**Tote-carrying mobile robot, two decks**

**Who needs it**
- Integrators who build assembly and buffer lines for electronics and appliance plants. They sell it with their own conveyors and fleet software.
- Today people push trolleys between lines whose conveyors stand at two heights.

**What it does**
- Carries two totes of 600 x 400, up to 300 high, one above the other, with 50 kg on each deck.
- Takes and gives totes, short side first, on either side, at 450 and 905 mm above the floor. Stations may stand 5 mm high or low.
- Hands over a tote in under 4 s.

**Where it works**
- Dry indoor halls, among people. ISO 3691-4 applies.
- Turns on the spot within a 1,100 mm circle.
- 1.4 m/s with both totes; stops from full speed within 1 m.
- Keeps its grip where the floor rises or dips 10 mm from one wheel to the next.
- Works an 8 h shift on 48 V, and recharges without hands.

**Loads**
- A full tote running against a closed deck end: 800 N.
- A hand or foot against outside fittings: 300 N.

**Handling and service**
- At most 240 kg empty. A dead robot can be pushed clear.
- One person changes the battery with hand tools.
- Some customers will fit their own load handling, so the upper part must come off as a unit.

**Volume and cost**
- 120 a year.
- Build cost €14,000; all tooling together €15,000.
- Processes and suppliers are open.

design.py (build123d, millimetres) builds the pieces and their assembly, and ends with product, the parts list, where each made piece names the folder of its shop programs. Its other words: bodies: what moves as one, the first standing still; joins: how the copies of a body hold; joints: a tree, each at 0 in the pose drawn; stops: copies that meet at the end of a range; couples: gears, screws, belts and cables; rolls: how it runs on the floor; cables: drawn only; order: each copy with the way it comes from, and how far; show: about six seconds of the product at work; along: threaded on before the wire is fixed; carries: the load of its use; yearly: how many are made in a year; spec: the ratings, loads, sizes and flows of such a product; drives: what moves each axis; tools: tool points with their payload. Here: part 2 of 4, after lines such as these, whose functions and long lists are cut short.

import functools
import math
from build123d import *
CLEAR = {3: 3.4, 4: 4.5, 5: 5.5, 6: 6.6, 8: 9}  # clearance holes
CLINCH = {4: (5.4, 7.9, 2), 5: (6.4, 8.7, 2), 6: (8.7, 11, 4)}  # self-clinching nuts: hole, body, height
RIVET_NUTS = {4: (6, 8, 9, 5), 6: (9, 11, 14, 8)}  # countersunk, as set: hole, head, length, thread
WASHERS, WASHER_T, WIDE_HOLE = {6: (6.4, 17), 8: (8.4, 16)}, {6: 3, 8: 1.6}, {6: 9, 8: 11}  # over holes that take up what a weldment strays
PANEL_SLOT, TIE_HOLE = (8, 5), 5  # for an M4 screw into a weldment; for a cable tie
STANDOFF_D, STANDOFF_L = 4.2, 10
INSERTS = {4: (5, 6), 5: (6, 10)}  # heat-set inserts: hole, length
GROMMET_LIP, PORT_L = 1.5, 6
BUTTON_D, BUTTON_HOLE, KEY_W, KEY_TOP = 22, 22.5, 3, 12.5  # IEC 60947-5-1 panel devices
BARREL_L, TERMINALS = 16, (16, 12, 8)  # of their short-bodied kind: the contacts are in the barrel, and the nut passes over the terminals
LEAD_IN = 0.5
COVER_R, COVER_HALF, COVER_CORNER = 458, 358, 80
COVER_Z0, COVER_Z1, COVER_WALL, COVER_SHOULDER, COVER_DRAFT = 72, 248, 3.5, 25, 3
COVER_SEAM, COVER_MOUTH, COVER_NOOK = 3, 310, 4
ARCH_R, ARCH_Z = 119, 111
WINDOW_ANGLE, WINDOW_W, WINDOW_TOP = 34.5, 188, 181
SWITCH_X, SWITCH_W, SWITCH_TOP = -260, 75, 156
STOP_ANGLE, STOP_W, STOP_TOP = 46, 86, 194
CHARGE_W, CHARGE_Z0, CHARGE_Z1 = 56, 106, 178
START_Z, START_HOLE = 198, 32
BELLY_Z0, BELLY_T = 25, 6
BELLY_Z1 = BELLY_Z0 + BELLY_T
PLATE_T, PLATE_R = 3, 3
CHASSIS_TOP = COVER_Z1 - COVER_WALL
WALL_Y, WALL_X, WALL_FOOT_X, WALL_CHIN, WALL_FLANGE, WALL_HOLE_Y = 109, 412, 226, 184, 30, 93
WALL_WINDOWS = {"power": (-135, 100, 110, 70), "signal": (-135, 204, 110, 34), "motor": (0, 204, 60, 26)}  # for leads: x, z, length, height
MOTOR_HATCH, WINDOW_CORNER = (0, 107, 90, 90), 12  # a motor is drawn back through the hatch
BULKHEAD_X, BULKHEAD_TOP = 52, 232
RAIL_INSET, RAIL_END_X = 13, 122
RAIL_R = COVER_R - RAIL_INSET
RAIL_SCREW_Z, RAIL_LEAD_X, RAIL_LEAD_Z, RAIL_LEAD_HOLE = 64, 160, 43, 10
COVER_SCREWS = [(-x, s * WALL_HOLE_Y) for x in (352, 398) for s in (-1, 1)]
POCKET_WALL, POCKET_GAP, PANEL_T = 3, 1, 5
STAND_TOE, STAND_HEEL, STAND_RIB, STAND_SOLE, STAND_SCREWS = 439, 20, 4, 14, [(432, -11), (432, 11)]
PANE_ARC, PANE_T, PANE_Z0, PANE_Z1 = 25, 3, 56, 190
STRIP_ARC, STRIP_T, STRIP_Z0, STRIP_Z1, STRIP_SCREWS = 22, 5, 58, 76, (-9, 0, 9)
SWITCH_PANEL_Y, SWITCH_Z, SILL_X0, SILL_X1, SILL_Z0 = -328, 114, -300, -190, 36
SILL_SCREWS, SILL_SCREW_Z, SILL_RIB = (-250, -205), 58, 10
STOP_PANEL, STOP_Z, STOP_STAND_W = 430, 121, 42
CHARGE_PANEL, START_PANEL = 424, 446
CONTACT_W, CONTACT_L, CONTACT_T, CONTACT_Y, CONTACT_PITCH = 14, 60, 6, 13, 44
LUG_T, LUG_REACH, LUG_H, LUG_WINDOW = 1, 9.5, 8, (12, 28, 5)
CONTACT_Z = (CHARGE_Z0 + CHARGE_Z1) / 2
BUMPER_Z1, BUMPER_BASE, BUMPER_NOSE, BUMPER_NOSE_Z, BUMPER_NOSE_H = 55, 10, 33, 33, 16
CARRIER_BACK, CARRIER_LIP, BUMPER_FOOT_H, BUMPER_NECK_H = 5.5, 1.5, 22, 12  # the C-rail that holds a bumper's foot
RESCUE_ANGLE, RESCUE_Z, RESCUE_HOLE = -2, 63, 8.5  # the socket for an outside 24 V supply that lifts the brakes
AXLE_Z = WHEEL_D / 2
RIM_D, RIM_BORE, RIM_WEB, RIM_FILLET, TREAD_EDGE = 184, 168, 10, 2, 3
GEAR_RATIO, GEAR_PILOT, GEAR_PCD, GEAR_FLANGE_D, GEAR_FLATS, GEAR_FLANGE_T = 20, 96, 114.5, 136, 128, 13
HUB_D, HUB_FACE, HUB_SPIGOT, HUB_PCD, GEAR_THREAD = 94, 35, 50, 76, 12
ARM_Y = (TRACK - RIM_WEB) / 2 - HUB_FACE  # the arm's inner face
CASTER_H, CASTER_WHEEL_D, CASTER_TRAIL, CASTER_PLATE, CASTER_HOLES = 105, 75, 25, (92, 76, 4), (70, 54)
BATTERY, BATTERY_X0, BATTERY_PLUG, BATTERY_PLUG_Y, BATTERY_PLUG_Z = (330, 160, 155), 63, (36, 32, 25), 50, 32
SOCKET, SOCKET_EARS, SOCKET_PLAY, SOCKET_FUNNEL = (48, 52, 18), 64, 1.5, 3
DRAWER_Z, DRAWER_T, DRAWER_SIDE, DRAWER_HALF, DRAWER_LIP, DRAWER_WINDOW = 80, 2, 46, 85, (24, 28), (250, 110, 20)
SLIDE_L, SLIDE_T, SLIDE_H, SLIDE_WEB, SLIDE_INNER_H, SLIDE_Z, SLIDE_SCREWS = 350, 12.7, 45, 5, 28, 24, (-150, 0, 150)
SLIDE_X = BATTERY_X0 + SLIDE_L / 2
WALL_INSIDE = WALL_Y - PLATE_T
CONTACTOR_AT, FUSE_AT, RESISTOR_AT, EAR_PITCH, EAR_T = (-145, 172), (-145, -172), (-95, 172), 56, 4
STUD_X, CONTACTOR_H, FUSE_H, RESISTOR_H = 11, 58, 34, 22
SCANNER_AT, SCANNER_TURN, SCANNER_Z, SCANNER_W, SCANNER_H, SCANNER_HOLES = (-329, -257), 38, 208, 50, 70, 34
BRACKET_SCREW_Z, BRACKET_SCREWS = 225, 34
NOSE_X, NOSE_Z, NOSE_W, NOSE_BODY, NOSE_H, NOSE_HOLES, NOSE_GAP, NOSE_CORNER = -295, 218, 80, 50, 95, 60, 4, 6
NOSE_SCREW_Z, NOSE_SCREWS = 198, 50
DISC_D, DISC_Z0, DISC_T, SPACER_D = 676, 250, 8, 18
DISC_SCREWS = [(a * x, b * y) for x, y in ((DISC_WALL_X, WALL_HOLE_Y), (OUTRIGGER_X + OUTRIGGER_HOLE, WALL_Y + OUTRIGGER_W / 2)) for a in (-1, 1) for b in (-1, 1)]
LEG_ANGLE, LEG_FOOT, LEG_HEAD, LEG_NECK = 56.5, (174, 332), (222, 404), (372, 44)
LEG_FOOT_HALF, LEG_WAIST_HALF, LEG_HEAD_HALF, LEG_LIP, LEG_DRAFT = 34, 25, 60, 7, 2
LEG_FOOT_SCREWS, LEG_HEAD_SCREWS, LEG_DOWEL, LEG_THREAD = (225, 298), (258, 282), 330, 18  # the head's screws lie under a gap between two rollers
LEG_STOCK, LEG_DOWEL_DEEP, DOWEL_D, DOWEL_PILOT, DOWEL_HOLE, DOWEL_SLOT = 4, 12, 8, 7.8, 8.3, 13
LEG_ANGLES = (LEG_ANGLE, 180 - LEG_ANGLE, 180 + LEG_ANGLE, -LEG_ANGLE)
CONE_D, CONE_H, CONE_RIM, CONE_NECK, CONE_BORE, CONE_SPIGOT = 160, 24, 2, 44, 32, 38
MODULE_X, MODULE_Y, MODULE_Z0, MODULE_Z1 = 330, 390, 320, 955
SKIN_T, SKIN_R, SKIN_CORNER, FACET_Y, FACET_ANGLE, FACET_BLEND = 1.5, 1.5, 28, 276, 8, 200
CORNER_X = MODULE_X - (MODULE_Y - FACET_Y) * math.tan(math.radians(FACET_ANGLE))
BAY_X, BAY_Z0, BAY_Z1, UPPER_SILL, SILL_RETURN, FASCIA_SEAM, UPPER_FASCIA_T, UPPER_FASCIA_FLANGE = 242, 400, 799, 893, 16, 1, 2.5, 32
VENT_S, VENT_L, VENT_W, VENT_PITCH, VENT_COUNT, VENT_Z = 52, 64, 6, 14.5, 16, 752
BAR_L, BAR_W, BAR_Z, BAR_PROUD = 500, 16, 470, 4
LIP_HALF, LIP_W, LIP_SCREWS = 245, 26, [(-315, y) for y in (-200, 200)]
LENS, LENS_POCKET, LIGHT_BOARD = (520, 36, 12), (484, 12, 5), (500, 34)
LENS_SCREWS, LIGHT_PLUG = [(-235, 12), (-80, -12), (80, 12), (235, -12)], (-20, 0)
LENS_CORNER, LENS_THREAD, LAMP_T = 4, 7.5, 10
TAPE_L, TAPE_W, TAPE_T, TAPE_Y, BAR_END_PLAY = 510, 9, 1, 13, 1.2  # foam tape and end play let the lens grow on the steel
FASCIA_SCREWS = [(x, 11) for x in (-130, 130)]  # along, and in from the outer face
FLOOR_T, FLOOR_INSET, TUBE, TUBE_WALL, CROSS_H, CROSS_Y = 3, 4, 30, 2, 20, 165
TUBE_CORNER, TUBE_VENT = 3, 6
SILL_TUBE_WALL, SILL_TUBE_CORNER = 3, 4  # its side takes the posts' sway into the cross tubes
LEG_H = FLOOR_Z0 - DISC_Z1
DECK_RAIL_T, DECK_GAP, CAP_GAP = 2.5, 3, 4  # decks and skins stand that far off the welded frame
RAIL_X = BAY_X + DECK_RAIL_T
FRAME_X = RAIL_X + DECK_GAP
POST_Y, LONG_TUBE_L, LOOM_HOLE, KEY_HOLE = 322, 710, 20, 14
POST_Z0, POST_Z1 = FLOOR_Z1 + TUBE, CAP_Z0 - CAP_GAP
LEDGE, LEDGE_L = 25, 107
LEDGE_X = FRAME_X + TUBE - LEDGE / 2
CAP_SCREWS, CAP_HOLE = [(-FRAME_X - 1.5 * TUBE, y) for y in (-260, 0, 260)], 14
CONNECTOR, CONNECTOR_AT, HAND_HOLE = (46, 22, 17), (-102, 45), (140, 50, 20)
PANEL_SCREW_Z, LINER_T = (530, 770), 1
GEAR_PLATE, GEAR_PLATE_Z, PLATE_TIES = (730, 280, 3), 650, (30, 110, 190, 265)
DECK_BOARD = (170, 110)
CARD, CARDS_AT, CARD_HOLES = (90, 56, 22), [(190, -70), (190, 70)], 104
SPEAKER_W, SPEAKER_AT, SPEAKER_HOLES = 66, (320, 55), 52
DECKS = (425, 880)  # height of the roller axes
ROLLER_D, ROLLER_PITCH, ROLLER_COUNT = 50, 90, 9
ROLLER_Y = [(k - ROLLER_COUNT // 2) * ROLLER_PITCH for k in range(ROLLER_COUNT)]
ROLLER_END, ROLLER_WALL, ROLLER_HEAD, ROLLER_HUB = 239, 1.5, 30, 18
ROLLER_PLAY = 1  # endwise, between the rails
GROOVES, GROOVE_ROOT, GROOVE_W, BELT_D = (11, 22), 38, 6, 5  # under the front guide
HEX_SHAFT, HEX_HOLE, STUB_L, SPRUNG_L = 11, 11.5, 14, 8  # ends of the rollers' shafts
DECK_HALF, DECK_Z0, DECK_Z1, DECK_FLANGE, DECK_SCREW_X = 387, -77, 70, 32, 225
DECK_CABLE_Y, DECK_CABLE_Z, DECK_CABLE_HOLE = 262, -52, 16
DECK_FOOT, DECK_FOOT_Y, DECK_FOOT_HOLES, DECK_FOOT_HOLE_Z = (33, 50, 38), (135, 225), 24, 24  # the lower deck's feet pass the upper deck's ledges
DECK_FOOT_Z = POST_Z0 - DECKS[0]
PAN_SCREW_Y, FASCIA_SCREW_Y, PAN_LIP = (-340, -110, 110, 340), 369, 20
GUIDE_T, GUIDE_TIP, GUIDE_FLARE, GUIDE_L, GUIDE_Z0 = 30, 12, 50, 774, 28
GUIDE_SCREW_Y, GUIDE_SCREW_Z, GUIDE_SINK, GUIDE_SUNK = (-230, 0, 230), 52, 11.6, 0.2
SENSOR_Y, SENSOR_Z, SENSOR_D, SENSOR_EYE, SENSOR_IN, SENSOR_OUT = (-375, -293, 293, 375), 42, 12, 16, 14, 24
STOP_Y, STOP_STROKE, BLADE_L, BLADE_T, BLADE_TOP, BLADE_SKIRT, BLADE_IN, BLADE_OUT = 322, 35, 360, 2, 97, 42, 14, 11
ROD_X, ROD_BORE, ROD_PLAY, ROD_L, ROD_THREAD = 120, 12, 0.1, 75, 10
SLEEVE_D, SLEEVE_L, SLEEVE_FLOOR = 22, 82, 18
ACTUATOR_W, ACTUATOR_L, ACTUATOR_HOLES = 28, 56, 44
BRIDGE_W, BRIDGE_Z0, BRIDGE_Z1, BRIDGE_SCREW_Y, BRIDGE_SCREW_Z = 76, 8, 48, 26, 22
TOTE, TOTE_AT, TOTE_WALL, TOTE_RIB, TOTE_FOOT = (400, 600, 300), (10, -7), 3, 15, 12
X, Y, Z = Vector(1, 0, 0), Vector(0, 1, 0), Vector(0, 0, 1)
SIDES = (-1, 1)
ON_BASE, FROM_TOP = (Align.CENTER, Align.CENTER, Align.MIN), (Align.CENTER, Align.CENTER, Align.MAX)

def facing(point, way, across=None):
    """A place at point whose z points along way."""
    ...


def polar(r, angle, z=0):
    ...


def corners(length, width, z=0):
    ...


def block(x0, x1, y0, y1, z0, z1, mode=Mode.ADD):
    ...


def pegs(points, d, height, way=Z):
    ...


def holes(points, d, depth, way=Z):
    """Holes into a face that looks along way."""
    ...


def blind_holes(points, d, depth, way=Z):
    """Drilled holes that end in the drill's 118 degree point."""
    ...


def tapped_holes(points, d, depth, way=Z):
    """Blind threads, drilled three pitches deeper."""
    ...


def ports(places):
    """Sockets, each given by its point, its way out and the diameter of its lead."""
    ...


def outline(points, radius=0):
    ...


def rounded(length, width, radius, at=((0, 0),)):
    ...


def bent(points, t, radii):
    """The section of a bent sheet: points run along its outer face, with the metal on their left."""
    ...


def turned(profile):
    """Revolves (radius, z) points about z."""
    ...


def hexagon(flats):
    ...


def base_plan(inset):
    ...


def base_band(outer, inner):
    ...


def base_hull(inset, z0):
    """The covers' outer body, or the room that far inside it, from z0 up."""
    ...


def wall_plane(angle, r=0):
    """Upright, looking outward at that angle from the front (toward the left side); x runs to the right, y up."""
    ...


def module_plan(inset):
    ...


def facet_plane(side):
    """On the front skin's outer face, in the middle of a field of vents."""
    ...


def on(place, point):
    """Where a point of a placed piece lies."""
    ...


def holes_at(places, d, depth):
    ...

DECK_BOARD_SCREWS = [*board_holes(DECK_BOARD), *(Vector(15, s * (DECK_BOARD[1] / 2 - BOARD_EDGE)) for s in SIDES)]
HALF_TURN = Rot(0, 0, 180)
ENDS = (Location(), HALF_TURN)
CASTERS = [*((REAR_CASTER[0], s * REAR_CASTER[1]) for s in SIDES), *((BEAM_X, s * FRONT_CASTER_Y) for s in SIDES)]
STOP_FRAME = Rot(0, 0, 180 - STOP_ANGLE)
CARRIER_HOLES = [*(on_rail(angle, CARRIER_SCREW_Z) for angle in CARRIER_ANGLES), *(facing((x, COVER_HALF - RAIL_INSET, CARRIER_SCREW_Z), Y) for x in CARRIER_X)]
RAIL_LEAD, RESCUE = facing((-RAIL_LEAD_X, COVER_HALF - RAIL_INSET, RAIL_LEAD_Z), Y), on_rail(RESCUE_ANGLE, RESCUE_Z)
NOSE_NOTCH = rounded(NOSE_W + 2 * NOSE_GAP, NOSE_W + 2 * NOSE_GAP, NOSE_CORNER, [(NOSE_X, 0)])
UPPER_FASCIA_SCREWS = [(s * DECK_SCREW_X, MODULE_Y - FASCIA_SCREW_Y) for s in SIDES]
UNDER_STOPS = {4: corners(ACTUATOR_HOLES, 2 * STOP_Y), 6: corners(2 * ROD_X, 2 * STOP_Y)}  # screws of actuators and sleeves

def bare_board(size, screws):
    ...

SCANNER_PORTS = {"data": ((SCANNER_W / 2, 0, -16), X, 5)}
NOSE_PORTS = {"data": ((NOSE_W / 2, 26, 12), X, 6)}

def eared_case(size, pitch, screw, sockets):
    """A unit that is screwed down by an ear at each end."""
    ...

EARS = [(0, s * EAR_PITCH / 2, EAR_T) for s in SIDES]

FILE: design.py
FUSE_STUDS = {"in": (2 * STUD_X, 0), "drive": (-2 * STUD_X, STUD_X), "converter": (-2 * STUD_X, -STUD_X)}


def make_fuse_holder():
    with BuildPart() as holder:
        extrude(rounded(22, EAR_PITCH + 16, 8), amount=EAR_T)
        extrude(rounded(64, 42, 5), amount=FUSE_H - 10)
        pegs(FUSE_STUDS.values(), 8, FUSE_H)
        holes(EARS, CLEAR[5], EAR_T)
    return holder.part


def make_precharge_resistor():
    with BuildPart() as resistor:
        extrude(rounded(28, EAR_PITCH + 16, 3), amount=EAR_T)
        extrude(rounded(16, 44, 2), amount=RESISTOR_H - 6)
        pegs([(0, s * STUD_X, 0) for s in SIDES], 4, RESISTOR_H)
        holes(EARS, CLEAR[5], EAR_T)
    return resistor.part


SOCKET_HOLES = [(0, s * SOCKET_EARS / 2, EAR_T) for s in SIDES]


def make_battery_socket():
    """Its mouth is on z = 0. The funnel catches a plug that comes 4.5 aside; the contacts float in its floor."""
    def mouth(by):
        return rounded(BATTERY_PLUG[1] + 2 * by, BATTERY_PLUG[0] + 2 * by, 3 + by)

    with BuildPart() as socket:
        extrude(rounded(22, SOCKET_EARS + 14, 8), amount=EAR_T)
        extrude(rounded(*SOCKET[:2], 4), amount=SOCKET[2])
        extrude(mouth(SOCKET_PLAY), amount=BATTERY_PLUG[2] - BATTERY_X0 + BULKHEAD_X, mode=Mode.SUBTRACT)
        extrude(mouth(SOCKET_PLAY + SOCKET_FUNNEL), amount=SOCKET_FUNNEL, taper=45, mode=Mode.SUBTRACT)
        holes(SOCKET_HOLES, CLEAR[5], EAR_T)
    return socket.part


SCANNER_REACH = -SCANNER_AT[1] - WALL_Y
SCANNER_SCREWS = [Vector(s * SCANNER_HOLES / 2, 0) for s in SIDES]
SCANNER_SEAT = Pos(0, -SCANNER_REACH, 0) * Rot(0, 0, SCANNER_TURN)
NOSE_HOLES_AT = corners(NOSE_HOLES, NOSE_HOLES)


def make_scanner_bracket():
    """Its back is on y = 0, the face that the scanner hangs from on z = 0. It holds the scanner close behind the window."""
    section = [(-SCANNER_REACH, 0), (0, 0), (0, BRACKET_SCREW_Z - SCANNER_Z + 10)]
    with BuildPart() as bracket:
        extrude(Plane.YZ * bent(section, PLATE_T, [PLATE_R]), amount=SCANNER_W / 2, both=True)
        pegs([(0, -SCANNER_REACH, 0)], SCANNER_W, PLATE_T)
        holes([on(SCANNER_SEAT, p) for p in SCANNER_SCREWS], CLEAR[4], PLATE_T, -Z)
        holes([(s * BRACKET_SCREWS / 2, 0, BRACKET_SCREW_Z - SCANNER_Z) for s in SIDES], CLEAR[5], PLATE_T, Y)
    return bracket.part


def make_nose_bracket():
    """The nose scanner stands on z = 0; the leg is screwed to the inside of the right wall."""
    screws = NOSE_SCREW_Z - NOSE_Z
    with BuildPart() as bracket:
        extrude(Plane.YZ * bent([(WALL_INSIDE, screws - 10), (WALL_INSIDE, 0), (-NOSE_W / 2, 0)], PLATE_T, [PLATE_R]), amount=NOSE_W / 2, both=True)
        holes(NOSE_HOLES_AT, CLEAR[5], PLATE_T)
        holes([(s * NOSE_SCREWS / 2, WALL_INSIDE, screws) for s in SIDES], CLINCH[5][0], PLATE_T, Y)
    return bracket.part


def make_nose_scanner():
    with BuildPart() as scanner:
        extrude(rounded(NOSE_W, NOSE_W, 8), amount=NOSE_BODY)
        turned([(0, NOSE_BODY), (31, NOSE_BODY), (38, NOSE_H - 10), (38, NOSE_H), (0, NOSE_H)])
        holes(NOSE_HOLES_AT, 5, 10, -Z)
        ports(NOSE_PORTS)
    return scanner.part


def make_scanner():
    with BuildPart() as scanner:
        extrude(rounded(SCANNER_W, SCANNER_W, 5), amount=-SCANNER_H / 2)
        turned([(0, -SCANNER_H), (20, -SCANNER_H), (23, -SCANNER_H / 2), (0, -SCANNER_H / 2)])
        holes(SCANNER_SCREWS, 4, 8)
        ports(SCANNER_PORTS)
    return scanner.part


# ---------------------------------------------------------------- outside of the base


def cover_openings(front):
    """The openings of the side wall by their direction from the front; each as seen from there: middle, width, bottom, top, corner radius."""
    arch = (0, 2 * ARCH_R, -ARCH_R, ARCH_Z + ARCH_R, ARCH_R)
    openings = {90: [arch, (SWITCH_X, SWITCH_W, 0, SWITCH_TOP, COVER_NOOK)], -90: [arch],
                WINDOW_ANGLE: [(0, WINDOW_W, 0, WINDOW_TOP, COVER_NOOK)], -STOP_ANGLE: [(0, STOP_W, 0, STOP_TOP, COVER_NOOK)]}
    if front:
        openings[0] = [(0, CHARGE_W, CHARGE_Z0, CHARGE_Z1, COVER_NOOK), (0, START_HOLE, START_Z - START_HOLE / 2, START_Z + START_HOLE / 2, START_HOLE / 2)]
    return openings


def base_cover(front):
    with BuildPart() as cover:
        add(base_hull(0, COVER_Z0))
        add(base_hull(COVER_WALL, COVER_Z0 - 10), mode=Mode.SUBTRACT)
        split(bisect_by=Plane.YZ.offset(-COVER_SEAM / 2), keep=Keep.BOTTOM)
        holes([(0, 0, COVER_Z1)], 2 * COVER_MOUTH, COVER_WALL)
        if front:
            extrude(Pos(0, 0, COVER_Z1) * NOSE_NOTCH, amount=-COVER_WALL, mode=Mode.SUBTRACT)
        for angle, openings in cover_openings(front).items():
            for x, width, bottom, top, r in openings:
                extrude(wall_plane(angle, COVER_MOUTH) * rounded(width, top - bottom, r, [(x, (top + bottom) / 2)]), amount=COVER_R, mode=Mode.SUBTRACT)
        holes([(*p, COVER_Z1) for p in COVER_SCREWS], CLEAR[4], COVER_WALL)
    return cover.part


def make_front_cover():
    return base_cover(front=True)


def make_rear_cover():
    return base_cover(front=False)


def curved_strip(r, t, z0, z1, arc, screws, d):
    """A strip bent round z, its middle on +x."""
    with BuildPart() as strip:
        revolve(Rot(0, 0, -arc / 2) * (Plane.XZ * outline([(r, z0), (r + t, z0), (r + t, z1), (r, z1)])), Axis.Z, arc)
        for angle in screws:
            holes([polar(r + t, angle, RAIL_SCREW_Z)], d, 2 * t, polar(1, angle))
    return strip.part


def make_scanner_window():
    return curved_strip(RAIL_R, PANE_T, PANE_Z0, PANE_Z1, PANE_ARC, STRIP_SCREWS, CLEAR[4])


def make_window_strip():
    return curved_strip(RAIL_R + PANE_T, STRIP_T, STRIP_Z0, STRIP_Z1, STRIP_ARC, STRIP_SCREWS, 4)


def make_switch_pocket():
    """A recess for a rotary switch, with the sill that hangs over the bumper rail. The sill is hollow behind, but for a rib at each screw."""
    x0, x1, wall, rail = SWITCH_X - SWITCH_W / 2, SWITCH_X + SWITCH_W / 2, POCKET_WALL, RAIL_INSET - COVER_HALF
    with BuildPart() as hollow:
        extrude(Pos(0, 0, SILL_Z0 + wall) * base_band(wall, RAIL_INSET + 1), amount=COVER_Z0 - POCKET_GAP - SILL_Z0 - 2 * wall)
        block(SILL_X0 + wall, SILL_X1 - wall, -COVER_R, 0, SILL_Z0, COVER_Z0, Mode.INTERSECT)
        for x in SILL_SCREWS:
            block(x - SILL_RIB / 2, x + SILL_RIB / 2, -COVER_R, 0, SILL_Z0, COVER_Z0, Mode.SUBTRACT)
    with BuildPart() as sill:
        extrude(Pos(0, 0, SILL_Z0) * base_band(0, RAIL_INSET), amount=COVER_Z0 - SILL_Z0)
        extrude(Pos(0, 0, COVER_Z0) * base_band(-1, COVER_WALL + POCKET_GAP), amount=-POCKET_GAP, mode=Mode.SUBTRACT)
        block(SILL_X0, SILL_X1, -COVER_R, 0, SILL_Z0, COVER_Z0, Mode.INTERSECT)
        add(hollow.part, mode=Mode.SUBTRACT)
    with BuildPart() as pocket:
        block(x0 - wall, x1 + wall, -COVER_HALF, SWITCH_PANEL_Y + PANEL_T, COVER_Z0, SWITCH_TOP + wall)
        add(base_hull(COVER_WALL + POCKET_GAP, BELLY_Z0), mode=Mode.INTERSECT)
        block(x0, x1, -COVER_HALF, SWITCH_PANEL_Y, COVER_Z0 + wall, SWITCH_TOP, Mode.SUBTRACT)
        add(sill.part)
        holes([(SWITCH_X, SWITCH_PANEL_Y, SWITCH_Z)], BUTTON_HOLE, PANEL_T, -Y)
        block(SWITCH_X - KEY_W / 2 - 0.25, SWITCH_X + KEY_W / 2 + 0.25, SWITCH_PANEL_Y, SWITCH_PANEL_Y + PANEL_T, SWITCH_Z, SWITCH_Z + KEY_TOP + 0.5, Mode.SUBTRACT)
        holes([(x, rail, SILL_SCREW_Z) for x in SILL_SCREWS], INSERTS[4][0], INSERTS[4][1] + 3, Y)
    return pocket.part


def pocket_stand(panel, width, floor, top):
    """Looks along +x and carries a pocket's floor; its two ribs run up the back of the panel. It is screwed on from under the belly plate."""
    back, heel, half = panel - PANEL_T, panel - PANEL_T - STAND_HEEL, width / 2
    rib = outline([(heel, BELLY_Z1), (STAND_TOE, BELLY_Z1), (STAND_TOE, floor), (back, floor), (back, top), (heel, COVER_Z0)])
    with BuildPart() as stand:
        block(back, panel, -half, half, BELLY_Z1, floor)
        block(back, STAND_TOE, -half, half, BELLY_Z1, BELLY_Z1 + STAND_SOLE)
        for s in SIDES:
            extrude(Plane.XZ.offset(s * (half - STAND_RIB / 2)) * rib, amount=STAND_RIB / 2, both=True)
        holes([(*p, BELLY_Z1) for p in STAND_SCREWS], INSERTS[5][0], STAND_SOLE, -Z)
    return stand.part


def make_stop_pocket():
    """A recess for a stop button, looking along +x."""
    half, wall, floor = STOP_W / 2, POCKET_WALL, COVER_Z0 + 0.5 + POCKET_WALL
    with BuildPart() as pocket:
        block(STOP_PANEL - wall, COVER_R, -half - wall, half + wall, floor - wall, STOP_TOP + wall)
        block(STOP_PANEL - PANEL_T, STOP_PANEL, -STOP_STAND_W / 2, STOP_STAND_W / 2, floor - wall, STOP_Z + STOP_STAND_W / 2)
        add(STOP_FRAME.inverse() * base_hull(COVER_WALL + POCKET_GAP, BELLY_Z0), mode=Mode.INTERSECT)
        block(STOP_PANEL, COVER_R, -half, half, floor, STOP_TOP, Mode.SUBTRACT)
        add(pocket_stand(STOP_PANEL, STOP_STAND_W, floor, STOP_Z - 16))
        holes([(STOP_PANEL, 0, STOP_Z)], BUTTON_HOLE, PANEL_T, X)
    return pocket.part


CONTACT_SCREWS = [Vector(PANEL_T - CHARGE_PANEL, a * CONTACT_Y, CONTACT_Z + b * CONTACT_PITCH / 2) for a in SIDES for b in SIDES]


def make_charge_pocket():
    """Carries the two charging contacts and, above them, the start button. Through its two windows the lugs are screwed straight onto the copper."""
    half, wall, back = CHARGE_W / 2, POCKET_WALL, PANEL_T - CHARGE_PANEL
    with BuildPart() as pocket:
        block(-COVER_R, back, -half - wall, half + wall, CHARGE_Z0 - wall, CHARGE_Z1 + wall)
        add(base_hull(COVER_WALL + POCKET_GAP, BELLY_Z0), mode=Mode.INTERSECT)
        block(-COVER_R, -CHARGE_PANEL, -half, half, CHARGE_Z0, CHARGE_Z1, Mode.SUBTRACT)
        block(-START_PANEL, PANEL_T - START_PANEL, -20, 20, CHARGE_Z1, START_Z + 19)
        add(HALF_TURN * pocket_stand(CHARGE_PANEL, CHARGE_W + 2 * wall, CHARGE_Z0, CONTACT_Z))
        holes([(-START_PANEL, 0, START_Z)], BUTTON_HOLE, PANEL_T, -X)
        holes(CONTACT_SCREWS, CLEAR[4], PANEL_T, X)
        holes([(back, RESCUE.position.Y, RESCUE_Z)], 9, PANEL_T, X)  # for the lead of the rescue socket
        extrude(Plane.YZ.offset(back) * rounded(*LUG_WINDOW, [(s * CONTACT_Y, CONTACT_Z) for s in SIDES]), amount=-PANEL_T, mode=Mode.SUBTRACT)
    return pocket.part


def make_charge_contact():
    with BuildPart() as contact:
        extrude(rounded(CONTACT_W, CONTACT_L, 3), amount=CONTACT_T)
        holes([(0, s * CONTACT_PITCH / 2, CONTACT_T) for s in SIDES], 4, CONTACT_T)
        holes([(0, 0, CONTACT_T)], 5, CONTACT_T)
    return contact.part


def make_cable_lug():
    with BuildPart() as lug:
        pegs([(0, 0, 0)], 10, LUG_T)
        block(-3, 3, 0, LUG_REACH, 0, LUG_T)
        pegs([(0, LUG_REACH, 0)], 7, LUG_H)
        holes([(0, 0, LUG_T)], 5.3, LUG_T)
    return lug.part


def panel_device(front):
    """The barrel and terminals behind the panel's face, and the (radius, z) points of what stands in front of it."""
    width, height, depth = TERMINALS
    turned([(0, -BARREL_L), (BUTTON_D / 2, -BARREL_L), (BUTTON_D / 2, 0), *front])
    block(-width / 2, width / 2, -height / 2, height / 2, -BARREL_L - depth, -BARREL_L)


def make_stop_button():
    with BuildPart() as button:
        panel_device([(15, 0), (15, 10), (9, 12), (9, 24), (20, 24), (20, 33), (15, 37), (0, 39)])
    return button.part


def make_start_button():
    with BuildPart() as button:
        panel_device([(15, 0), (15, 8), (13.5, 10), (10, 10), (10, 8), (9, 8), (9, 11), (0, 11)])
    return button.part


def make_rotary_switch():
    with BuildPart() as switch:
        panel_device([(16, 0), (16, 8), (0, 8)])
        extrude(Pos(0, 0, 8) * rounded(14, 66, 6), amount=12)
        block(-KEY_W / 2, KEY_W / 2, 0, KEY_TOP, -3, 0)
    return switch.part


def make_rescue_socket():
    with BuildPart() as socket:
        turned([(0, -13), (3.25, -13), (3.25, -8), (4, -8), (4, 0), (5, 0), (5, 2), (2.8, 2), (2.8, -7), (1, -7), (1, 1), (0, 1)])
    return socket.part


def make_button_nut():
    with BuildPart() as nut:
        extrude(hexagon(26), amount=4)
        holes([(0, 0, 4)], BUTTON_D, 4)
    return nut.part


def bumper_reach():
    start = polar(2 * COVER_R, 180 + WINDOW_ANGLE + PANE_ARC / 2)
    return outline([(0, 0), (-RAIL_END_X, COVER_MOUTH), (-RAIL_END_X, COVER_R), (start.X, COVER_R), (start.X, start.Y)])


def bumper_foot(mode=Mode.ADD):
    """The T that the rubber has behind its nose, and the slot that the carrier has for it."""
    middle, face = BUMPER_NOSE_Z + BUMPER_NOSE_H / 2, RAIL_INSET - BUMPER_BASE
    extrude(Pos(0, 0, middle) * base_band(face + CARRIER_LIP, RAIL_INSET - CARRIER_BACK), amount=BUMPER_FOOT_H / 2, both=True, mode=mode)
    extrude(Pos(0, 0, middle) * base_band(face, face + CARRIER_LIP), amount=BUMPER_NECK_H / 2, both=True, mode=mode)


def make_bumper_carrier():
    with BuildPart() as carrier:
        extrude(Pos(0, 0, BELLY_Z0) * base_band(RAIL_INSET - BUMPER_BASE, RAIL_INSET), amount=BUMPER_Z1 - BELLY_Z0)
        bumper_foot(Mode.SUBTRACT)
        extrude(bumper_reach(), amount=COVER_Z0, mode=Mode.INTERSECT)
        holes_at([place * Pos(0, 0, CARRIER_BACK + 0.5) for place in CARRIER_HOLES], 4, CARRIER_BACK + 1)
        holes_at([RAIL_LEAD * Pos(0, 0, CARRIER_BACK)], RAIL_LEAD_HOLE + 4, CARRIER_BACK)
    return carrier.part


def make_bumper_edge():
    with BuildPart() as edge:
        extrude(Pos(0, 0, BUMPER_NOSE_Z) * base_plan(RAIL_INSET - BUMPER_NOSE), amount=BUMPER_NOSE_H)
        fillet([*edge.edges().group_by(Axis.Z)[0], *edge.edges().group_by(Axis.Z)[-1]], BUMPER_NOSE_H / 2 - 1)
        extrude(base_plan(RAIL_INSET - BUMPER_BASE), amount=COVER_Z0, mode=Mode.SUBTRACT)
        bumper_foot()
        extrude(bumper_reach(), amount=COVER_Z0, mode=Mode.INTERSECT)
    return edge.part


def make_disc_spacer():
    with BuildPart() as spacer:
        pegs([(0, 0, 0)], SPACER_D, DISC_Z0 - CHASSIS_TOP)
        holes([(0, 0, 0)], CLEAR[6], DISC_Z0 - CHASSIS_TOP, -Z)
    return spacer.part


def make_top_disc():
    with BuildPart() as disc:
        pegs([(0, 0, 0)], DISC_D, DISC_T)
        holes([(0, 0, DISC_T)], CONE_SPIGOT + 0.6, DISC_T)
        extrude(rounded(3 * NOSE_W + 2 * NOSE_GAP, NOSE_W + 2 * NOSE_GAP, NOSE_CORNER, [(NOSE_X - NOSE_W, 0)]), amount=DISC_T, mode=Mode.SUBTRACT)
        holes([(*p, DISC_T) for p in DISC_SCREWS], CLEAR[6], DISC_T)
        holes([polar(r, a, DISC_T) for a in LEG_ANGLES for r in LEG_FOOT_SCREWS], CLEAR[8], DISC_T)
    return disc.part


@functools.cache
def support_casting(stock):
    """The support as cast, x outward from the robot's middle, with stock under its foot and over its head; it parts on y = 0."""
    z0, z1, lip = -stock, LEG_H + stock, LEG_H - LEG_LIP
    side = [(LEG_FOOT[0], z0), (LEG_FOOT[1], z0), (LEG_FOOT[1], LEG_LIP), LEG_NECK, (LEG_HEAD[1], lip), (LEG_HEAD[1], z1), (LEG_HEAD[0], z1), (LEG_HEAD[0], lip), (LEG_FOOT[0], LEG_LIP)]
    half = [(LEG_FOOT_HALF, -10), (LEG_FOOT_HALF, LEG_LIP), (LEG_WAIST_HALF, 16), (LEG_WAIST_HALF, 38), (LEG_HEAD_HALF, lip), (LEG_HEAD_HALF, LEG_H + 10)]
    with BuildSketch() as waist:
        Polygon(*half, *[(-y, z) for y, z in reversed(half)], align=None)
        fillet([v for v in waist.vertices() if abs(v.X) < LEG_WAIST_HALF + 1], 12)
    with BuildPart() as casting:
        extrude(Plane.XZ * outline(side), amount=LEG_HEAD_HALF + 1, both=True, taper=LEG_DRAFT)
        extrude(Plane.YZ * waist.sketch, amount=COVER_R, mode=Mode.INTERSECT)
    return casting.part


def make_support():
    with BuildPart() as leg:
        add(support_casting(LEG_STOCK))
        block(0, COVER_R, -COVER_R, COVER_R, 0, LEG_H, Mode.INTERSECT)
        tapped_holes([(r, 0, 0) for r in LEG_FOOT_SCREWS], 8, LEG_THREAD, -Z)
        tapped_holes([(r, 0, LEG_H) for r in LEG_HEAD_SCREWS], 8, LEG_THREAD)
        holes([(LEG_DOWEL, 0, LEG_H)], DOWEL_D, LEG_DOWEL_DEEP)
        blind_holes([(LEG_DOWEL, 0, LEG_H)], DOWEL_PILOT, LEG_DOWEL_DEEP + 0.5)
        chamfer(leg.edges().filter_by(GeomType.CIRCLE).sort_by_distance((LEG_DOWEL, 0, LEG_H))[0], LEAD_IN)
    return leg.part


def make_loom_cone():
    """Leads the loom from the base into the module; its spigots sit in the disc and in the module's floor."""
    r, neck, bore, spigot = CONE_D / 2, CONE_NECK / 2, CONE_BORE / 2, CONE_SPIGOT / 2
    with BuildPart() as cone:
        turned([(bore, -DISC_T), (spigot, -DISC_T), (spigot, 0), (neck, 0), (neck, CONE_H - 3), (r - 4, 0), (r, 0), (r, CONE_RIM), (neck, CONE_H), (neck, LEG_H - 1.5),
                (spigot, LEG_H - 1.5), (spigot, LEG_H + FLOOR_T), (bore, LEG_H + FLOOR_T)])
    return cone.part


# ---------------------------------------------------------------- module frame (one weldment)

LEG_DOWELS = [polar(LEG_DOWEL, a) for a in LEG_ANGLES[::2]]
FLOOR_SCREWS = [Vector(s * x, s * y) for s in (1, -1) for x, y in (*LIP_SCREWS, *((x, y - MODULE_Y) for x, y in FASCIA_SCREWS))]


def make_module_floor():
    """One dowel finds a hole and the other a slot, so the supports need not stand at an exact distance."""
    with BuildPart() as floor:
        extrude(module_plan(FLOOR_INSET), amount=FLOOR_T)
        holes([(0, 0, 0)], CONE_SPIGOT + 4, FLOOR_T, -Z)
        holes([polar(r, a) for a in LEG_ANGLES for r in LEG_HEAD_SCREWS], WIDE_HOLE[8], FLOOR_T, -Z)
        holes(LEG_DOWELS[:1], DOWEL_HOLE, FLOOR_T, -Z)
        extrude(Pos(LEG_DOWELS[1]) * Rot(0, 0, LEG_ANGLE) * rounded(DOWEL_SLOT, DOWEL_HOLE, DOWEL_HOLE), amount=FLOOR_T, mode=Mode.SUBTRACT)
        holes(FLOOR_SCREWS, CLINCH[4][0], FLOOR_T, -Z)
        holes([*UNDER_STOPS[4], *UNDER_STOPS[6]], KEY_HOLE, FLOOR_T, -Z)  # for a key to the lower stops' screws
    return floor.part


def tube_section(width, height, wall=TUBE_WALL, corner=TUBE_CORNER):
    with BuildSketch() as section:
        RectangleRounded(width, height, corner)
        RectangleRounded(width - 2 * wall, height - 2 * wall, corner - wall, mode=Mode.SUBTRACT)
    return section.sketch


def rivet_holes(points, way, d, wall=TUBE_WALL):
    """For rivet nuts, in one wall of a tube."""
    hole, head, *_ = RIVET_NUTS[d]
    with Locations(*[facing(p, way) for p in points]):
        CounterSinkHole(hole / 2, head / 2, wall, 90)


SILL_HOLES = [(FRAME_X + TUBE / 2 - LEDGE_X, s * DECK_FOOT_Y[0], TUBE / 2) for s in SIDES]
LEDGE_HOLE = (0, POST_Y - TUBE / 2 - DECK_FOOT_Y[1], LEDGE / 2)


def make_sill_tube():
    with BuildPart() as tube:
        extrude(Plane.XZ * tube_section(TUBE, TUBE, SILL_TUBE_WALL, SILL_TUBE_CORNER), amount=LONG_TUBE_L / 2, both=True)
        holes([(TUBE / 2, 0, 0)], LOOM_HOLE, TUBE, X)
        rivet_holes(SILL_HOLES, Z, 6, SILL_TUBE_WALL)
    return tube.part


def make_cross_tube():
    with BuildPart() as tube:
        extrude(Plane.YZ * tube_section(TUBE, CROSS_H), amount=FRAME_X, both=True)
        holes([(0, 0, CROSS_H / 2)], TUBE_VENT, TUBE_WALL)
    return tube.part


def make_post():
    with BuildPart() as post:
        extrude(tube_section(TUBE, TUBE), amount=POST_Z1 - POST_Z0)
        for s in SIDES:
            rivet_holes([(s * TUBE / 2, 0, z - POST_Z0) for z in PANEL_SCREW_Z], X * s, 4)
    return post.part


def make_ledge_tube():
    """Stands out from a post, along y, for a foot of the upper deck."""
    with BuildPart() as tube:
        extrude(Plane.XZ * tube_section(LEDGE, LEDGE), amount=-LEDGE_L)
        rivet_holes([LEDGE_HOLE], Z, 6)
    return tube.part


def make_head_tube():
    with BuildPart() as tube:
        extrude(Plane.XZ * tube_section(TUBE, CROSS_H), amount=LONG_TUBE_L / 2, both=True)
        rivet_holes([(0, y, CROSS_H / 2) for _, y in CAP_SCREWS], Z, 6)
    return tube.part


def make_loom_connector():
    """Both halves, mated. They part for lifting the module off."""
    length, width, height = CONNECTOR
    with BuildPart() as connector:
        extrude(rounded(length, width, 2), amount=height)
        block(-8, 8, -3, 3, height, height + 2)  # latch
    return connector.part


# ---------------------------------------------------------------- roller decks (z = 0 is the height of the roller axes)


def make_deck_rail():
    """The rear rail; turned round, it is the front one."""
    def web(spots):
        return [(RAIL_X, y, z) for y, z in spots]

    section = [(RAIL_X - DECK_FLANGE, DECK_Z0), (RAIL_X, DECK_Z0), (RAIL_X, DECK_Z1)]
    with BuildPart() as rail:
        extrude(Plane.XZ * bent(section, DECK_RAIL_T, [DECK_RAIL_T]), amount=DECK_HALF, both=True)
        for y in ROLLER_Y:
            extrude(Pos(BAY_X, y, 0) * (Plane.YZ * hexagon(HEX_HOLE)), amount=DECK_RAIL_T, mode=Mode.SUBTRACT)
        holes(web((a * STOP_Y + b * BRIDGE_SCREW_Y, DECK_Z0 + BRIDGE_SCREW_Z) for a in SIDES for b in SIDES), CLEAR[6], DECK_RAIL_T, X)
        holes(web((a * y + b * DECK_FOOT_HOLES / 2, DECK_FOOT_Z + DECK_FOOT_HOLE_Z) for y in DECK_FOOT_Y for a in SIDES for b in SIDES), CLINCH[6][0], DECK_RAIL_T, X)
        holes(web((s * DECK_CABLE_Y, DECK_CABLE_Z) for s in SIDES), DECK_CABLE_HOLE, DECK_RAIL_T, X)
        holes(web((y, SENSOR_Z) for y in SENSOR_Y), SENSOR_D, DECK_RAIL_T, X)
        holes(web((y, GUIDE_SCREW_Z) for y in GUIDE_SCREW_Y), CLINCH[5][0], DECK_RAIL_T, X)
        holes([(DECK_SCREW_X, y, DECK_Z0) for y in (*PAN_SCREW_Y, -FASCIA_SCREW_Y, FASCIA_SCREW_Y)], CLINCH[4][0], DECK_RAIL_T, -Z)
    return rail.part


def make_deck_foot():
    """Its back is on x = 0, against a rail; its sole, on z = 0, stands on the frame."""
    length, width, height = DECK_FOOT
    with BuildPart() as foot:
        extrude(Plane.XZ * bent([(0, height), (0, 0), (length, 0)], PLATE_T, [PLATE_R]), amount=width / 2, both=True)
        holes([(0, s * DECK_FOOT_HOLES / 2, DECK_FOOT_HOLE_Z) for s in SIDES], CLEAR[6], PLATE_T, -X)
        holes([(LEDGE_X - RAIL_X, 0, 0)], WIDE_HOLE[6], PLATE_T, -Z)
    return foot.part


def make_deck_pan():
    """Its top is on z = 0. The upper deck's pan is the ceiling of the lower bay."""
    half, t, lip = DECK_HALF - 1, SKIN_T, RAIL_X - DECK_FLANGE - 5
    section = [(-half, PAN_LIP), (-half, -t), (half, -t), (half, PAN_LIP)]
    with BuildPart() as pan:
        extrude(Plane.YZ * bent(section, t, [SKIN_R] * 2), amount=lip, both=True)
        extrude(rounded(2 * RAIL_X - 1, 2 * (half - t - SKIN_R - 3), 3), amount=-t)
        holes([(s * DECK_SCREW_X, y, 0) for s in SIDES for y in (*PAN_SCREW_Y, -FASCIA_SCREW_Y, FASCIA_SCREW_Y)], CLEAR[4], t)
        for d, points in UNDER_STOPS.items():
            holes(points, CLEAR[d], t)
    return pan.part

def make_lower_pan():
    """Through its slots a key reaches the module's screws from between the rollers, and through its hand hole a hand the loom's connector."""
    near, far = LEG_HEAD_SCREWS
    key = WASHERS[8][1] + 4
    with BuildPart() as pan:
        add(make_deck_pan())
        for angle in LEG_ANGLES:
            extrude(Rot(0, 0, angle) * rounded(far - near + key, key, key, [((near + far) / 2, 0)]), amount=-SKIN_T, mode=Mode.SUBTRACT)
        extrude(rounded(*HAND_HOLE, [CONNECTOR_AT]), amount=-SKIN_T, mode=Mode.SUBTRACT)
    return pan.part


def make_roller_tube():
    """The turning part of a roller, with two round-bottomed belt grooves at its +z end."""
    with BuildPart() as tube:
        Cylinder(ROLLER_D / 2, 2 * ROLLER_END)
        revolve(Plane.XZ * rounded(20, GROOVE_W, GROOVE_W / 2, [(GROOVE_ROOT / 2 + 10, ROLLER_END - g) for g in GROOVES]), Axis.Z, mode=Mode.SUBTRACT)
        Cylinder(ROLLER_HUB / 2 + 0.05, 2 * ROLLER_END, mode=Mode.SUBTRACT)
        Cylinder(ROLLER_D / 2 - ROLLER_WALL, 2 * (ROLLER_END - ROLLER_HEAD), mode=Mode.SUBTRACT)
    return tube.part


def make_roller_shaft():
    """Its ends are sprung: pushed in, they let the roller out, or a belt over its end."""
    with BuildPart() as shaft:
        extrude(hexagon(HEX_SHAFT), amount=BAY_X + SPRUNG_L, both=True)
        for s in SIDES:
            pegs([(0, 0, s * (BAY_X - ROLLER_PLAY / 2))], ROLLER_HUB, ROLLER_HEAD, Z * -s)
    return shaft.part


def make_motor_roller_core():
    """The hexagon takes the torque. The lead's end is threaded M12x1 over its corners; the other end is sprung, so that the roller tilts out."""
    with BuildPart() as core:
        extrude(hexagon(HEX_SHAFT), amount=BAY_X + STUB_L)
        Cylinder(6, 2 * (BAY_X + STUB_L), mode=Mode.INTERSECT)
        extrude(hexagon(HEX_SHAFT), amount=-BAY_X - SPRUNG_L)
        pegs([(0, 0, BAY_X)], ROLLER_HUB, 2 * BAY_X - ROLLER_PLAY, -Z)
        pegs([(0, 0, 180)], 44, 260, -Z)  # motor and planetary gear
    return core.part


def make_round_belt():
    with BuildPart() as belt:
        with BuildLine() as path:
            add(rounded(ROLLER_PITCH + GROOVE_ROOT + BELT_D, GROOVE_ROOT + BELT_D, ROLLER_D).edges())
        with BuildSketch(Plane(origin=path.wire() @ 0, z_dir=path.wire() % 0)):
            Circle(BELT_D / 2)
        sweep(path=path.wire())
    return belt.part


def guide_outline():
    half = GUIDE_L / 2
    return outline([(0, -half), (0, half), (-GUIDE_TIP, half), (-GUIDE_T, half - GUIDE_FLARE), (-GUIDE_T, GUIDE_FLARE - half), (-GUIDE_TIP, -half)])


def make_tote_guide():
    """Its back is on x = 0."""
    with BuildPart() as guide:
        extrude(Pos(0, 0, GUIDE_Z0) * guide_outline(), amount=DECK_Z1 - GUIDE_Z0)
        holes([(0, y, SENSOR_Z) for y in SENSOR_Y], SENSOR_EYE, GUIDE_T, X)
        with Locations(*[facing((-GUIDE_T, y, GUIDE_SCREW_Z), -X) for y in GUIDE_SCREW_Y]):
            CounterSinkHole(CLEAR[5] / 2, GUIDE_SINK / 2, GUIDE_T, 90)
    return guide.part


def make_tote_sensor():
    with BuildPart() as sensor:
        pegs([(0, 0, -SENSOR_IN)], SENSOR_D, SENSOR_IN + SENSOR_OUT)
    return sensor.part


def make_reflector():
    with BuildPart() as reflector:
        pegs([(0, 0, 0)], SENSOR_EYE - 0.6, 3)
    return reflector.part


# Tote stops stand on the pan (z = 0), with +y toward the open end; they are drawn lowered.
BLADE_UNDER = BLADE_TOP - BLADE_T
ACTUATOR_SCREWS = [Vector(s * ACTUATOR_HOLES / 2, 0) for s in SIDES]


def make_stop_blade():
    section = [(BLADE_OUT, 0), (-BLADE_IN, 0), (-BLADE_IN, -BLADE_SKIRT)]
    with BuildPart() as blade:
        extrude(Plane.YZ * bent(section, BLADE_T, [BLADE_T]), amount=BLADE_L / 2, both=True)
        fillet([e for e in blade.edges().filter_by(GeomType.LINE) if abs(e.length - BLADE_T) < 0.01], 6)
        holes([(x, 0, 0) for x in (-ROD_X, 0, ROD_X)], CLEAR[5], BLADE_T)
    return blade.part


def make_stop_bridge():
    """Spans from rail to rail and holds the sleeves halfway up, against a tote that runs into the blade. Actuator and sleeves lift out through it."""
    t, section = DECK_RAIL_T, [(BAY_X, BRIDGE_Z0), (BAY_X, BRIDGE_Z1), (-BAY_X, BRIDGE_Z1), (-BAY_X, BRIDGE_Z0)]
    with BuildPart() as bridge:
        extrude(Plane.XZ * bent(section, t, [t] * 2), amount=BRIDGE_W / 2, both=True)
        extrude(Pos(0, 0, BRIDGE_Z1) * rounded(ACTUATOR_L + 4, ACTUATOR_W + 4, 5), amount=-t, mode=Mode.SUBTRACT)
        holes([(s * ROD_X, 0, BRIDGE_Z1) for s in SIDES], SLEEVE_D + 0.6, t)
        for a in SIDES:
            holes([(a * BAY_X, b * BRIDGE_SCREW_Y, BRIDGE_SCREW_Z) for b in SIDES], CLINCH[6][0], t, X * a)
    return bridge.part


def make_stop_rod():
    r = (ROD_BORE - ROD_PLAY) / 2
    with BuildPart() as rod:
        turned([(0, -ROD_L), (r - 1, -ROD_L), (r, 1 - ROD_L), (r, 0), (0, 0)])
        tapped_holes([(0, 0, 0)], 5, ROD_THREAD)
    return rod.part


def make_stop_sleeve():
    r, bore = SLEEVE_D / 2, ROD_BORE / 2
    with BuildPart() as sleeve:
        turned([(3, 0), (r, 0), (r, SLEEVE_L), (bore + LEAD_IN, SLEEVE_L), (bore, SLEEVE_L - LEAD_IN), (bore, SLEEVE_FLOOR), (3, SLEEVE_FLOOR)])
    return sleeve.part


def make_actuator_case():
    with BuildPart() as case:
        extrude(rounded(ACTUATOR_L, ACTUATOR_W, 4), amount=8)
        extrude(rounded(ACTUATOR_W, ACTUATOR_W, 4), amount=42)
        pegs([(0, 0, 0)], 20, SLEEVE_L + 4)
        holes([(0, 0, SLEEVE_L + 4)], 10.1, 40)
        holes([(0, 0, 42)], 15, STOP_STROKE + 5, -Z)  # the nut runs between the ends of this room
        holes(ACTUATOR_SCREWS, 4, 8, -Z)
    return case.part


def make_actuator_rod():
    with BuildPart() as rod:
        pegs([(0, 0, 42)], 10, BLADE_UNDER - 42)
        pegs([(0, 0, 42)], 14.8, 5)
        holes([(0, 0, BLADE_UNDER)], 5, ROD_THREAD)
    return rod.part


def make_tote():
    length, width, height = TOTE
    body, foot = (length - 2 * TOTE_RIB, width - 2 * TOTE_RIB), TOTE_FOOT
    with BuildPart() as tote:
        extrude(rounded(*body, 10), amount=height)
        extrude(Pos(0, 0, height) * rounded(length, width, 14), amount=-26)
        extrude(Pos(0, 0, foot) * rounded(length, width, 14), amount=4)
        with Locations((0, 0, foot)):
            with Locations(*[(s * x, 0) for s in SIDES for x in (118, 150, 180)]):
                Box(5, width, height - foot, align=ON_BASE)
            with Locations(*[(0, s * 278) for s in SIDES]):
                Box(length, 5, height - foot, align=ON_BASE)
        extrude(Pos(0, 0, 5) * rounded(body[0] - 2 * TOTE_WALL, body[1] - 2 * TOTE_WALL, 7), amount=height, mode=Mode.SUBTRACT)
        extrude(Plane.XZ * rounded(120, 14, 7, [(0, height - 34)]), amount=width, both=True, mode=Mode.SUBTRACT)  # hand holes
    return tote.part


# ---------------------------------------------------------------- skins and electrics of the module

LINER_Z0, LINER_Z1 = DECKS[0] + DECK_Z1 + 0.5, DECKS[1] + DECK_Z0 - SKIN_T - 0.5


def make_liner():
    with BuildPart() as liner:
        block(-DECK_HALF, DECK_HALF, LINER_Z0, LINER_Z1, 0, LINER_T)
        extrude(rounded(*PANEL_SLOT, PANEL_SLOT[1], [(s * POST_Y, z) for s in SIDES for z in PANEL_SCREW_Z]), amount=LINER_T, mode=Mode.SUBTRACT)
    return liner.part


PLATE_SCREWS = [Vector(s * POST_Y, z - GEAR_PLATE_Z) for s in SIDES for z in PANEL_SCREW_Z]
CARD_SCREWS = [Vector(x + s * CARD_HOLES / 2, y) for x, y in CARDS_AT for s in SIDES]
SPEAKER_SCREWS = [p + Vector(SPEAKER_AT) for p in corners(SPEAKER_HOLES, SPEAKER_HOLES)]


def make_gear_plate():
    """Carries the module's electrical gear."""
    length, width, t = GEAR_PLATE
    with BuildPart() as plate:
        extrude(rounded(length, width, 8), amount=t)
        extrude(rounded(130, 180, 20, [(-190, 0)]), amount=t, mode=Mode.SUBTRACT)
        extrude(rounded(*PANEL_SLOT, PANEL_SLOT[1], PLATE_SCREWS), amount=t, mode=Mode.SUBTRACT)
        holes([(a * x, b * (width / 2 - 2 * TIE_HOLE)) for x in PLATE_TIES for a in SIDES for b in SIDES], TIE_HOLE, t, -Z)
        holes([*CARD_SCREWS, *SPEAKER_SCREWS], CLINCH[4][0], t, -Z)
        holes(DECK_BOARD_SCREWS, STANDOFF_D, t, -Z)
    return plate.part


def make_deck_board():
    return bare_board(DECK_BOARD, DECK_BOARD_SCREWS)


CARD_PORTS = {"command": ((-20, 0, CARD[2]), Z, 5), **{s: ((0, s * CARD[1] / 2, 12), Y * s, 6) for s in SIDES}}


def make_roller_driver():
    return eared_case(CARD, CARD_HOLES, 4, CARD_PORTS)


def make_speaker():
    with BuildPart() as speaker:
        extrude(rounded(SPEAKER_W, SPEAKER_W, 6), amount=EAR_T)
        turned([(0, 0), (30, 0), (30, 26), (27, 26), (8, 17), (0, 19)])
        holes(corners(SPEAKER_HOLES, SPEAKER_HOLES, EAR_T), CLEAR[4], EAR_T)
    return speaker.part


def end_skin(front):
    """Drawn at the front; the rear one is turned round."""
    half = [(-BAY_X, MODULE_Y), (-CORNER_X, MODULE_Y), (-MODULE_X, FACET_Y)]
    radii = [r - SKIN_T for r in (SKIN_CORNER, FACET_BLEND, FACET_BLEND, SKIN_CORNER)]
    knee = MODULE_Z0 + SKIN_T + SKIN_R
    lip = bent([(-MODULE_X, knee + 1), (-MODULE_X, MODULE_Z0), (LIP_W - MODULE_X, MODULE_Z0)], SKIN_T, [SKIN_R])
    face = wall_plane(0, MODULE_X)
    with BuildPart() as skin:
        extrude(Pos(0, 0, MODULE_Z0) * bent([*half, *[(x, -y) for x, y in reversed(half)]], SKIN_T, radii), amount=MODULE_Z1 - MODULE_Z0)
        block(-MODULE_X, SKIN_T - MODULE_X, -LIP_HALF - 2, LIP_HALF + 2, MODULE_Z0, knee, Mode.SUBTRACT)
        extrude(face * rounded(2, 6, 1, [(s * (LIP_HALF + 1), knee) for s in SIDES]), amount=-SKIN_T, mode=Mode.SUBTRACT)  # bend reliefs
        extrude(Plane.XZ * lip, amount=LIP_HALF, both=True)
        holes([(*p, MODULE_Z0) for p in LIP_SCREWS], CLEAR[4], SKIN_T, -Z)
        if front:
            extrude(face * rounded(BAR_L + BAR_END_PLAY, BAR_W + 0.6, BAR_W, [(0, BAR_Z)]), amount=-SKIN_T, mode=Mode.SUBTRACT)
            vents = rounded(VENT_L, VENT_W, VENT_W, [(0, (k - (VENT_COUNT - 1) / 2) * VENT_PITCH) for k in range(VENT_COUNT)])
            for s in SIDES:
                extrude(facet_plane(s) * vents, amount=2 * SKIN_T, both=True, mode=Mode.SUBTRACT)
    return skin.part


def make_front_skin():
    return end_skin(front=True)


def make_rear_skin():
    return end_skin(front=False)


def make_skin_cap():
    """The skin hangs by its lip. The cap floats over the frame, where its grommets hold on the heads of three screws."""
    with BuildPart() as cap:
        extrude(module_plan(SKIN_T), amount=SKIN_T)
        split(bisect_by=Plane.YZ.offset(-BAY_X), keep=Keep.BOTTOM)
        holes(CAP_SCREWS, CAP_HOLE, SKIN_T, -Z)
    return cap.part


def fascia(section, t, screws):
    """Its outer face is on y = 0, its underside on z = 0."""
    with BuildPart() as panel:
        extrude(Plane.YZ * bent(section, t, [t] * (len(section) - 2)), amount=BAY_X - FASCIA_SEAM, both=True)
        holes(screws, CLEAR[4], t, -Z)
    return panel.part


def make_lower_fascia():
    """Its top comes within 4 of the end roller, too near for a finger."""
    height = BAY_Z0 - MODULE_Z0
    return fascia([(SILL_RETURN, height), (0, height), (0, 0), (18, 0)], SKIN_T, FASCIA_SCREWS)


def make_upper_fascia():
    """It ends 12 under the rollers' top, so a tote that comes in low meets the end roller first."""
    return fascia([(0, UPPER_SILL - BAY_Z1), (0, 0), (UPPER_FASCIA_FLANGE, 0)], UPPER_FASCIA_T, UPPER_FASCIA_SCREWS)


def make_light_lens():
    """Its flange is taped to the inside of the skin, which is on z = 0; the lamps stand in the pocket behind."""
    length, width, t = LENS
    with BuildPart() as lens:
        extrude(Pos(0, 0, -t) * rounded(length, width, LENS_CORNER), amount=t - TAPE_T)
        extrude(Pos(0, 0, -TAPE_T) * rounded(BAR_L, BAR_W, BAR_W), amount=TAPE_T + SKIN_T + BAR_PROUD)
        extrude(Pos(0, 0, -t) * rounded(*LENS_POCKET[:2], LENS_POCKET[1]), amount=LENS_POCKET[2], mode=Mode.SUBTRACT)
        tapped_holes([(*p, -t) for p in LENS_SCREWS], 3, LENS_THREAD, -Z)
    return lens.part


def make_lens_tape():
    with BuildPart() as tape:
        Box(TAPE_L, TAPE_W, TAPE_T, align=FROM_TOP)
    return tape.part


def make_light_board():
    return bare_board(LIGHT_BOARD, LENS_SCREWS)


def make_signal_lamp():
    with BuildPart() as lamp:
        extrude(rounded(VENT_L + 8, VENT_COUNT * VENT_PITCH + 8, 5), amount=-LAMP_T)
    return lamp.part


# ---------------------------------------------------------------- standard parts

HEADS = {"ISO4762": {3: (5.5, 3, 2.5), 4: (7, 4, 3), 5: (8.5, 5, 4), 6: (10, 6, 5), 8: (13, 8, 6)},  # across, high, key
         "ISO7380": {3: (5.7, 1.65, 2), 4: (7.6, 2.2, 2.5), 5: (9.5, 2.75, 3), 6: (10.5, 3.3, 4), 8: (14, 4.4, 5)},
         "ISO4017": {6: (10, 4, 0), 8: (13, 5.3, 0)}, "ISO10642": {5: (11.2, 0, 3)}, "ISO4026": {6: (6, 0, 3)}}


@functools.cache
def make_screw(name):
    standard, size = name.split(" M")
    d, length = map(int, size.split("x"))
    across, high, key = HEADS[standard][d]
    r = across / 2
    with BuildPart() as screw:
        pegs([(0, 0, 0)], d, length, -Z)
        if standard == "ISO4762":
            pegs([(0, 0, 0)], across, high)
        elif standard == "ISO7380":
            turned([(0, 0), (r, 0), (r, 0.15 * high), (0.8 * r, 0.6 * high), (0.42 * r, high), (0, high)])
        elif standard == "ISO4017":
            extrude(hexagon(across), amount=high)
        elif standard == "ISO10642":
            turned([(0, -r), (r, 0), (0, 0)])
        if key:
            extrude(Pos(0, 0, high) * hexagon(key), amount=-0.6 * key, mode=Mode.SUBTRACT)
    return screw.part


def bush(d, bore, z0, z1):
    with BuildPart() as part:
        turned([(bore / 2, z0), (d / 2, z0), (d / 2, z1), (bore / 2, z1)])
    return part.part


def make_clinch_nut(d):
    hole, body, high = CLINCH[d]
    with BuildPart() as nut:
        turned([(d / 2, -0.9), (hole / 2, -0.9), (hole / 2, 0), (body / 2, 0), (body / 2, high), (d / 2, high)])
    return nut.part


def make_rivet_nut(d):
    """Its head is flush with z = 0. The fold that it forms behind the wall is left out."""
    hole, head, length, thread = RIVET_NUTS[d]
    r, sleeve, mouth = hole / 2, thread - length, d / 2 + 0.3
    with BuildPart() as nut:
        turned([(d / 2, -length), (r, -length), (r, r - head / 2), (head / 2, 0), (mouth, 0), (mouth, sleeve), (d / 2, sleeve)])
    return nut.part


def make_thin_nut(d):
    flats, height = {8: (13, 4), 12: (18, 6)}[d]
    with BuildPart() as nut:
        extrude(hexagon(flats), amount=height)
        holes([(0, 0, height)], d, height)
    return nut.part


def make_washer(d):
    bore, outside = WASHERS[d]
    return bush(outside, bore, 0, WASHER_T[d])


def make_grommet(hole, wall, bead=GROMMET_LIP):
    """In a wall that lies from z = 0 down."""
    r, lip = hole / 2, GROMMET_LIP
    with BuildPart() as grommet:
        turned([(r - 2, -wall - lip), (r + bead - 1, -wall - lip), (r + bead, -wall), (r, -wall), (r, 0), (r + lip, 0), (r + lip, lip), (r - 2, lip)])
    return grommet.part


def make_edging(length, width, radius, wall):
    """Round an opening in a wall that lies from z = 0 down."""
    def grown(by):
        return rounded(length + 2 * by, width + 2 * by, radius + by)

    lip = GROMMET_LIP
    with BuildPart() as strip:
        extrude(grown(0), amount=-wall)
        for z in (0, -wall - lip):
            extrude(Pos(0, 0, z) * grown(lip), amount=lip)
        extrude(grown(-2), amount=wall + lip, both=True, mode=Mode.SUBTRACT)
    return strip.part


def make_wall_edging(window):
    return make_edging(*WALL_WINDOWS[window][2:], WINDOW_CORNER, PLATE_T)


def make_standoff():
    return bush(STANDOFF_D, 3, 0, STANDOFF_L)


def make_insert(d):
    hole, length = INSERTS[d]
    return bush(hole, d, -length, 0)


def make_dowel():
    with BuildPart() as dowel:
        pegs([(0, 0, 0)], DOWEL_D, 16)
        chamfer(dowel.edges().filter_by(GeomType.CIRCLE), 0.8)
    return dowel.part


# ---------------------------------------------------------------- where the copies stand

FLIP = Rot(180, 0, 0)


def within(places, *spots):
    """Each of the spots (places, or points with z up) in each of the places."""
    return [place * (spot if isinstance(spot, Location) else Pos(spot)) for place in places for spot in spots]


def under(points, z):
    """Places for screws that go in from below."""
    return [Pos(Vector(p).X, Vector(p).Y, z) * FLIP for p in points]


def over(points, z):
    return [Pos(Vector(p).X, Vector(p).Y, z) for p in points]


def behind(screws, grip):
    """Places for clinch nuts, that far under the heads of their screws."""
    return within(screws, Pos(0, 0, -grip) * FLIP)


DRIVES = [facing((0, s * ARM_Y, AXLE_Z), Y * s, X * -s) for s in SIDES]
MOTORS = within(DRIVES, (0, 0, -GEAR_FLANGE_T))
WHEELS = within(DRIVES, (0, 0, HUB_FACE + RIM_WEB / 2))
CASTER_TOPS = over(CASTERS, CASTER_H)
WALLS = within(ENDS, (0, -WALL_Y, 0))
DRAWER = Pos(BATTERY_X0, 0, DRAWER_Z)
# The drawer is locked in while the robot works and runs out on its slides for service only; it counts with the frame and has no joint
SLIDES = [facing((SLIDE_X, s * (DRAWER_HALF + SLIDE_T), DRAWER_Z + SLIDE_Z), Y * -s, X) for s in SIDES]
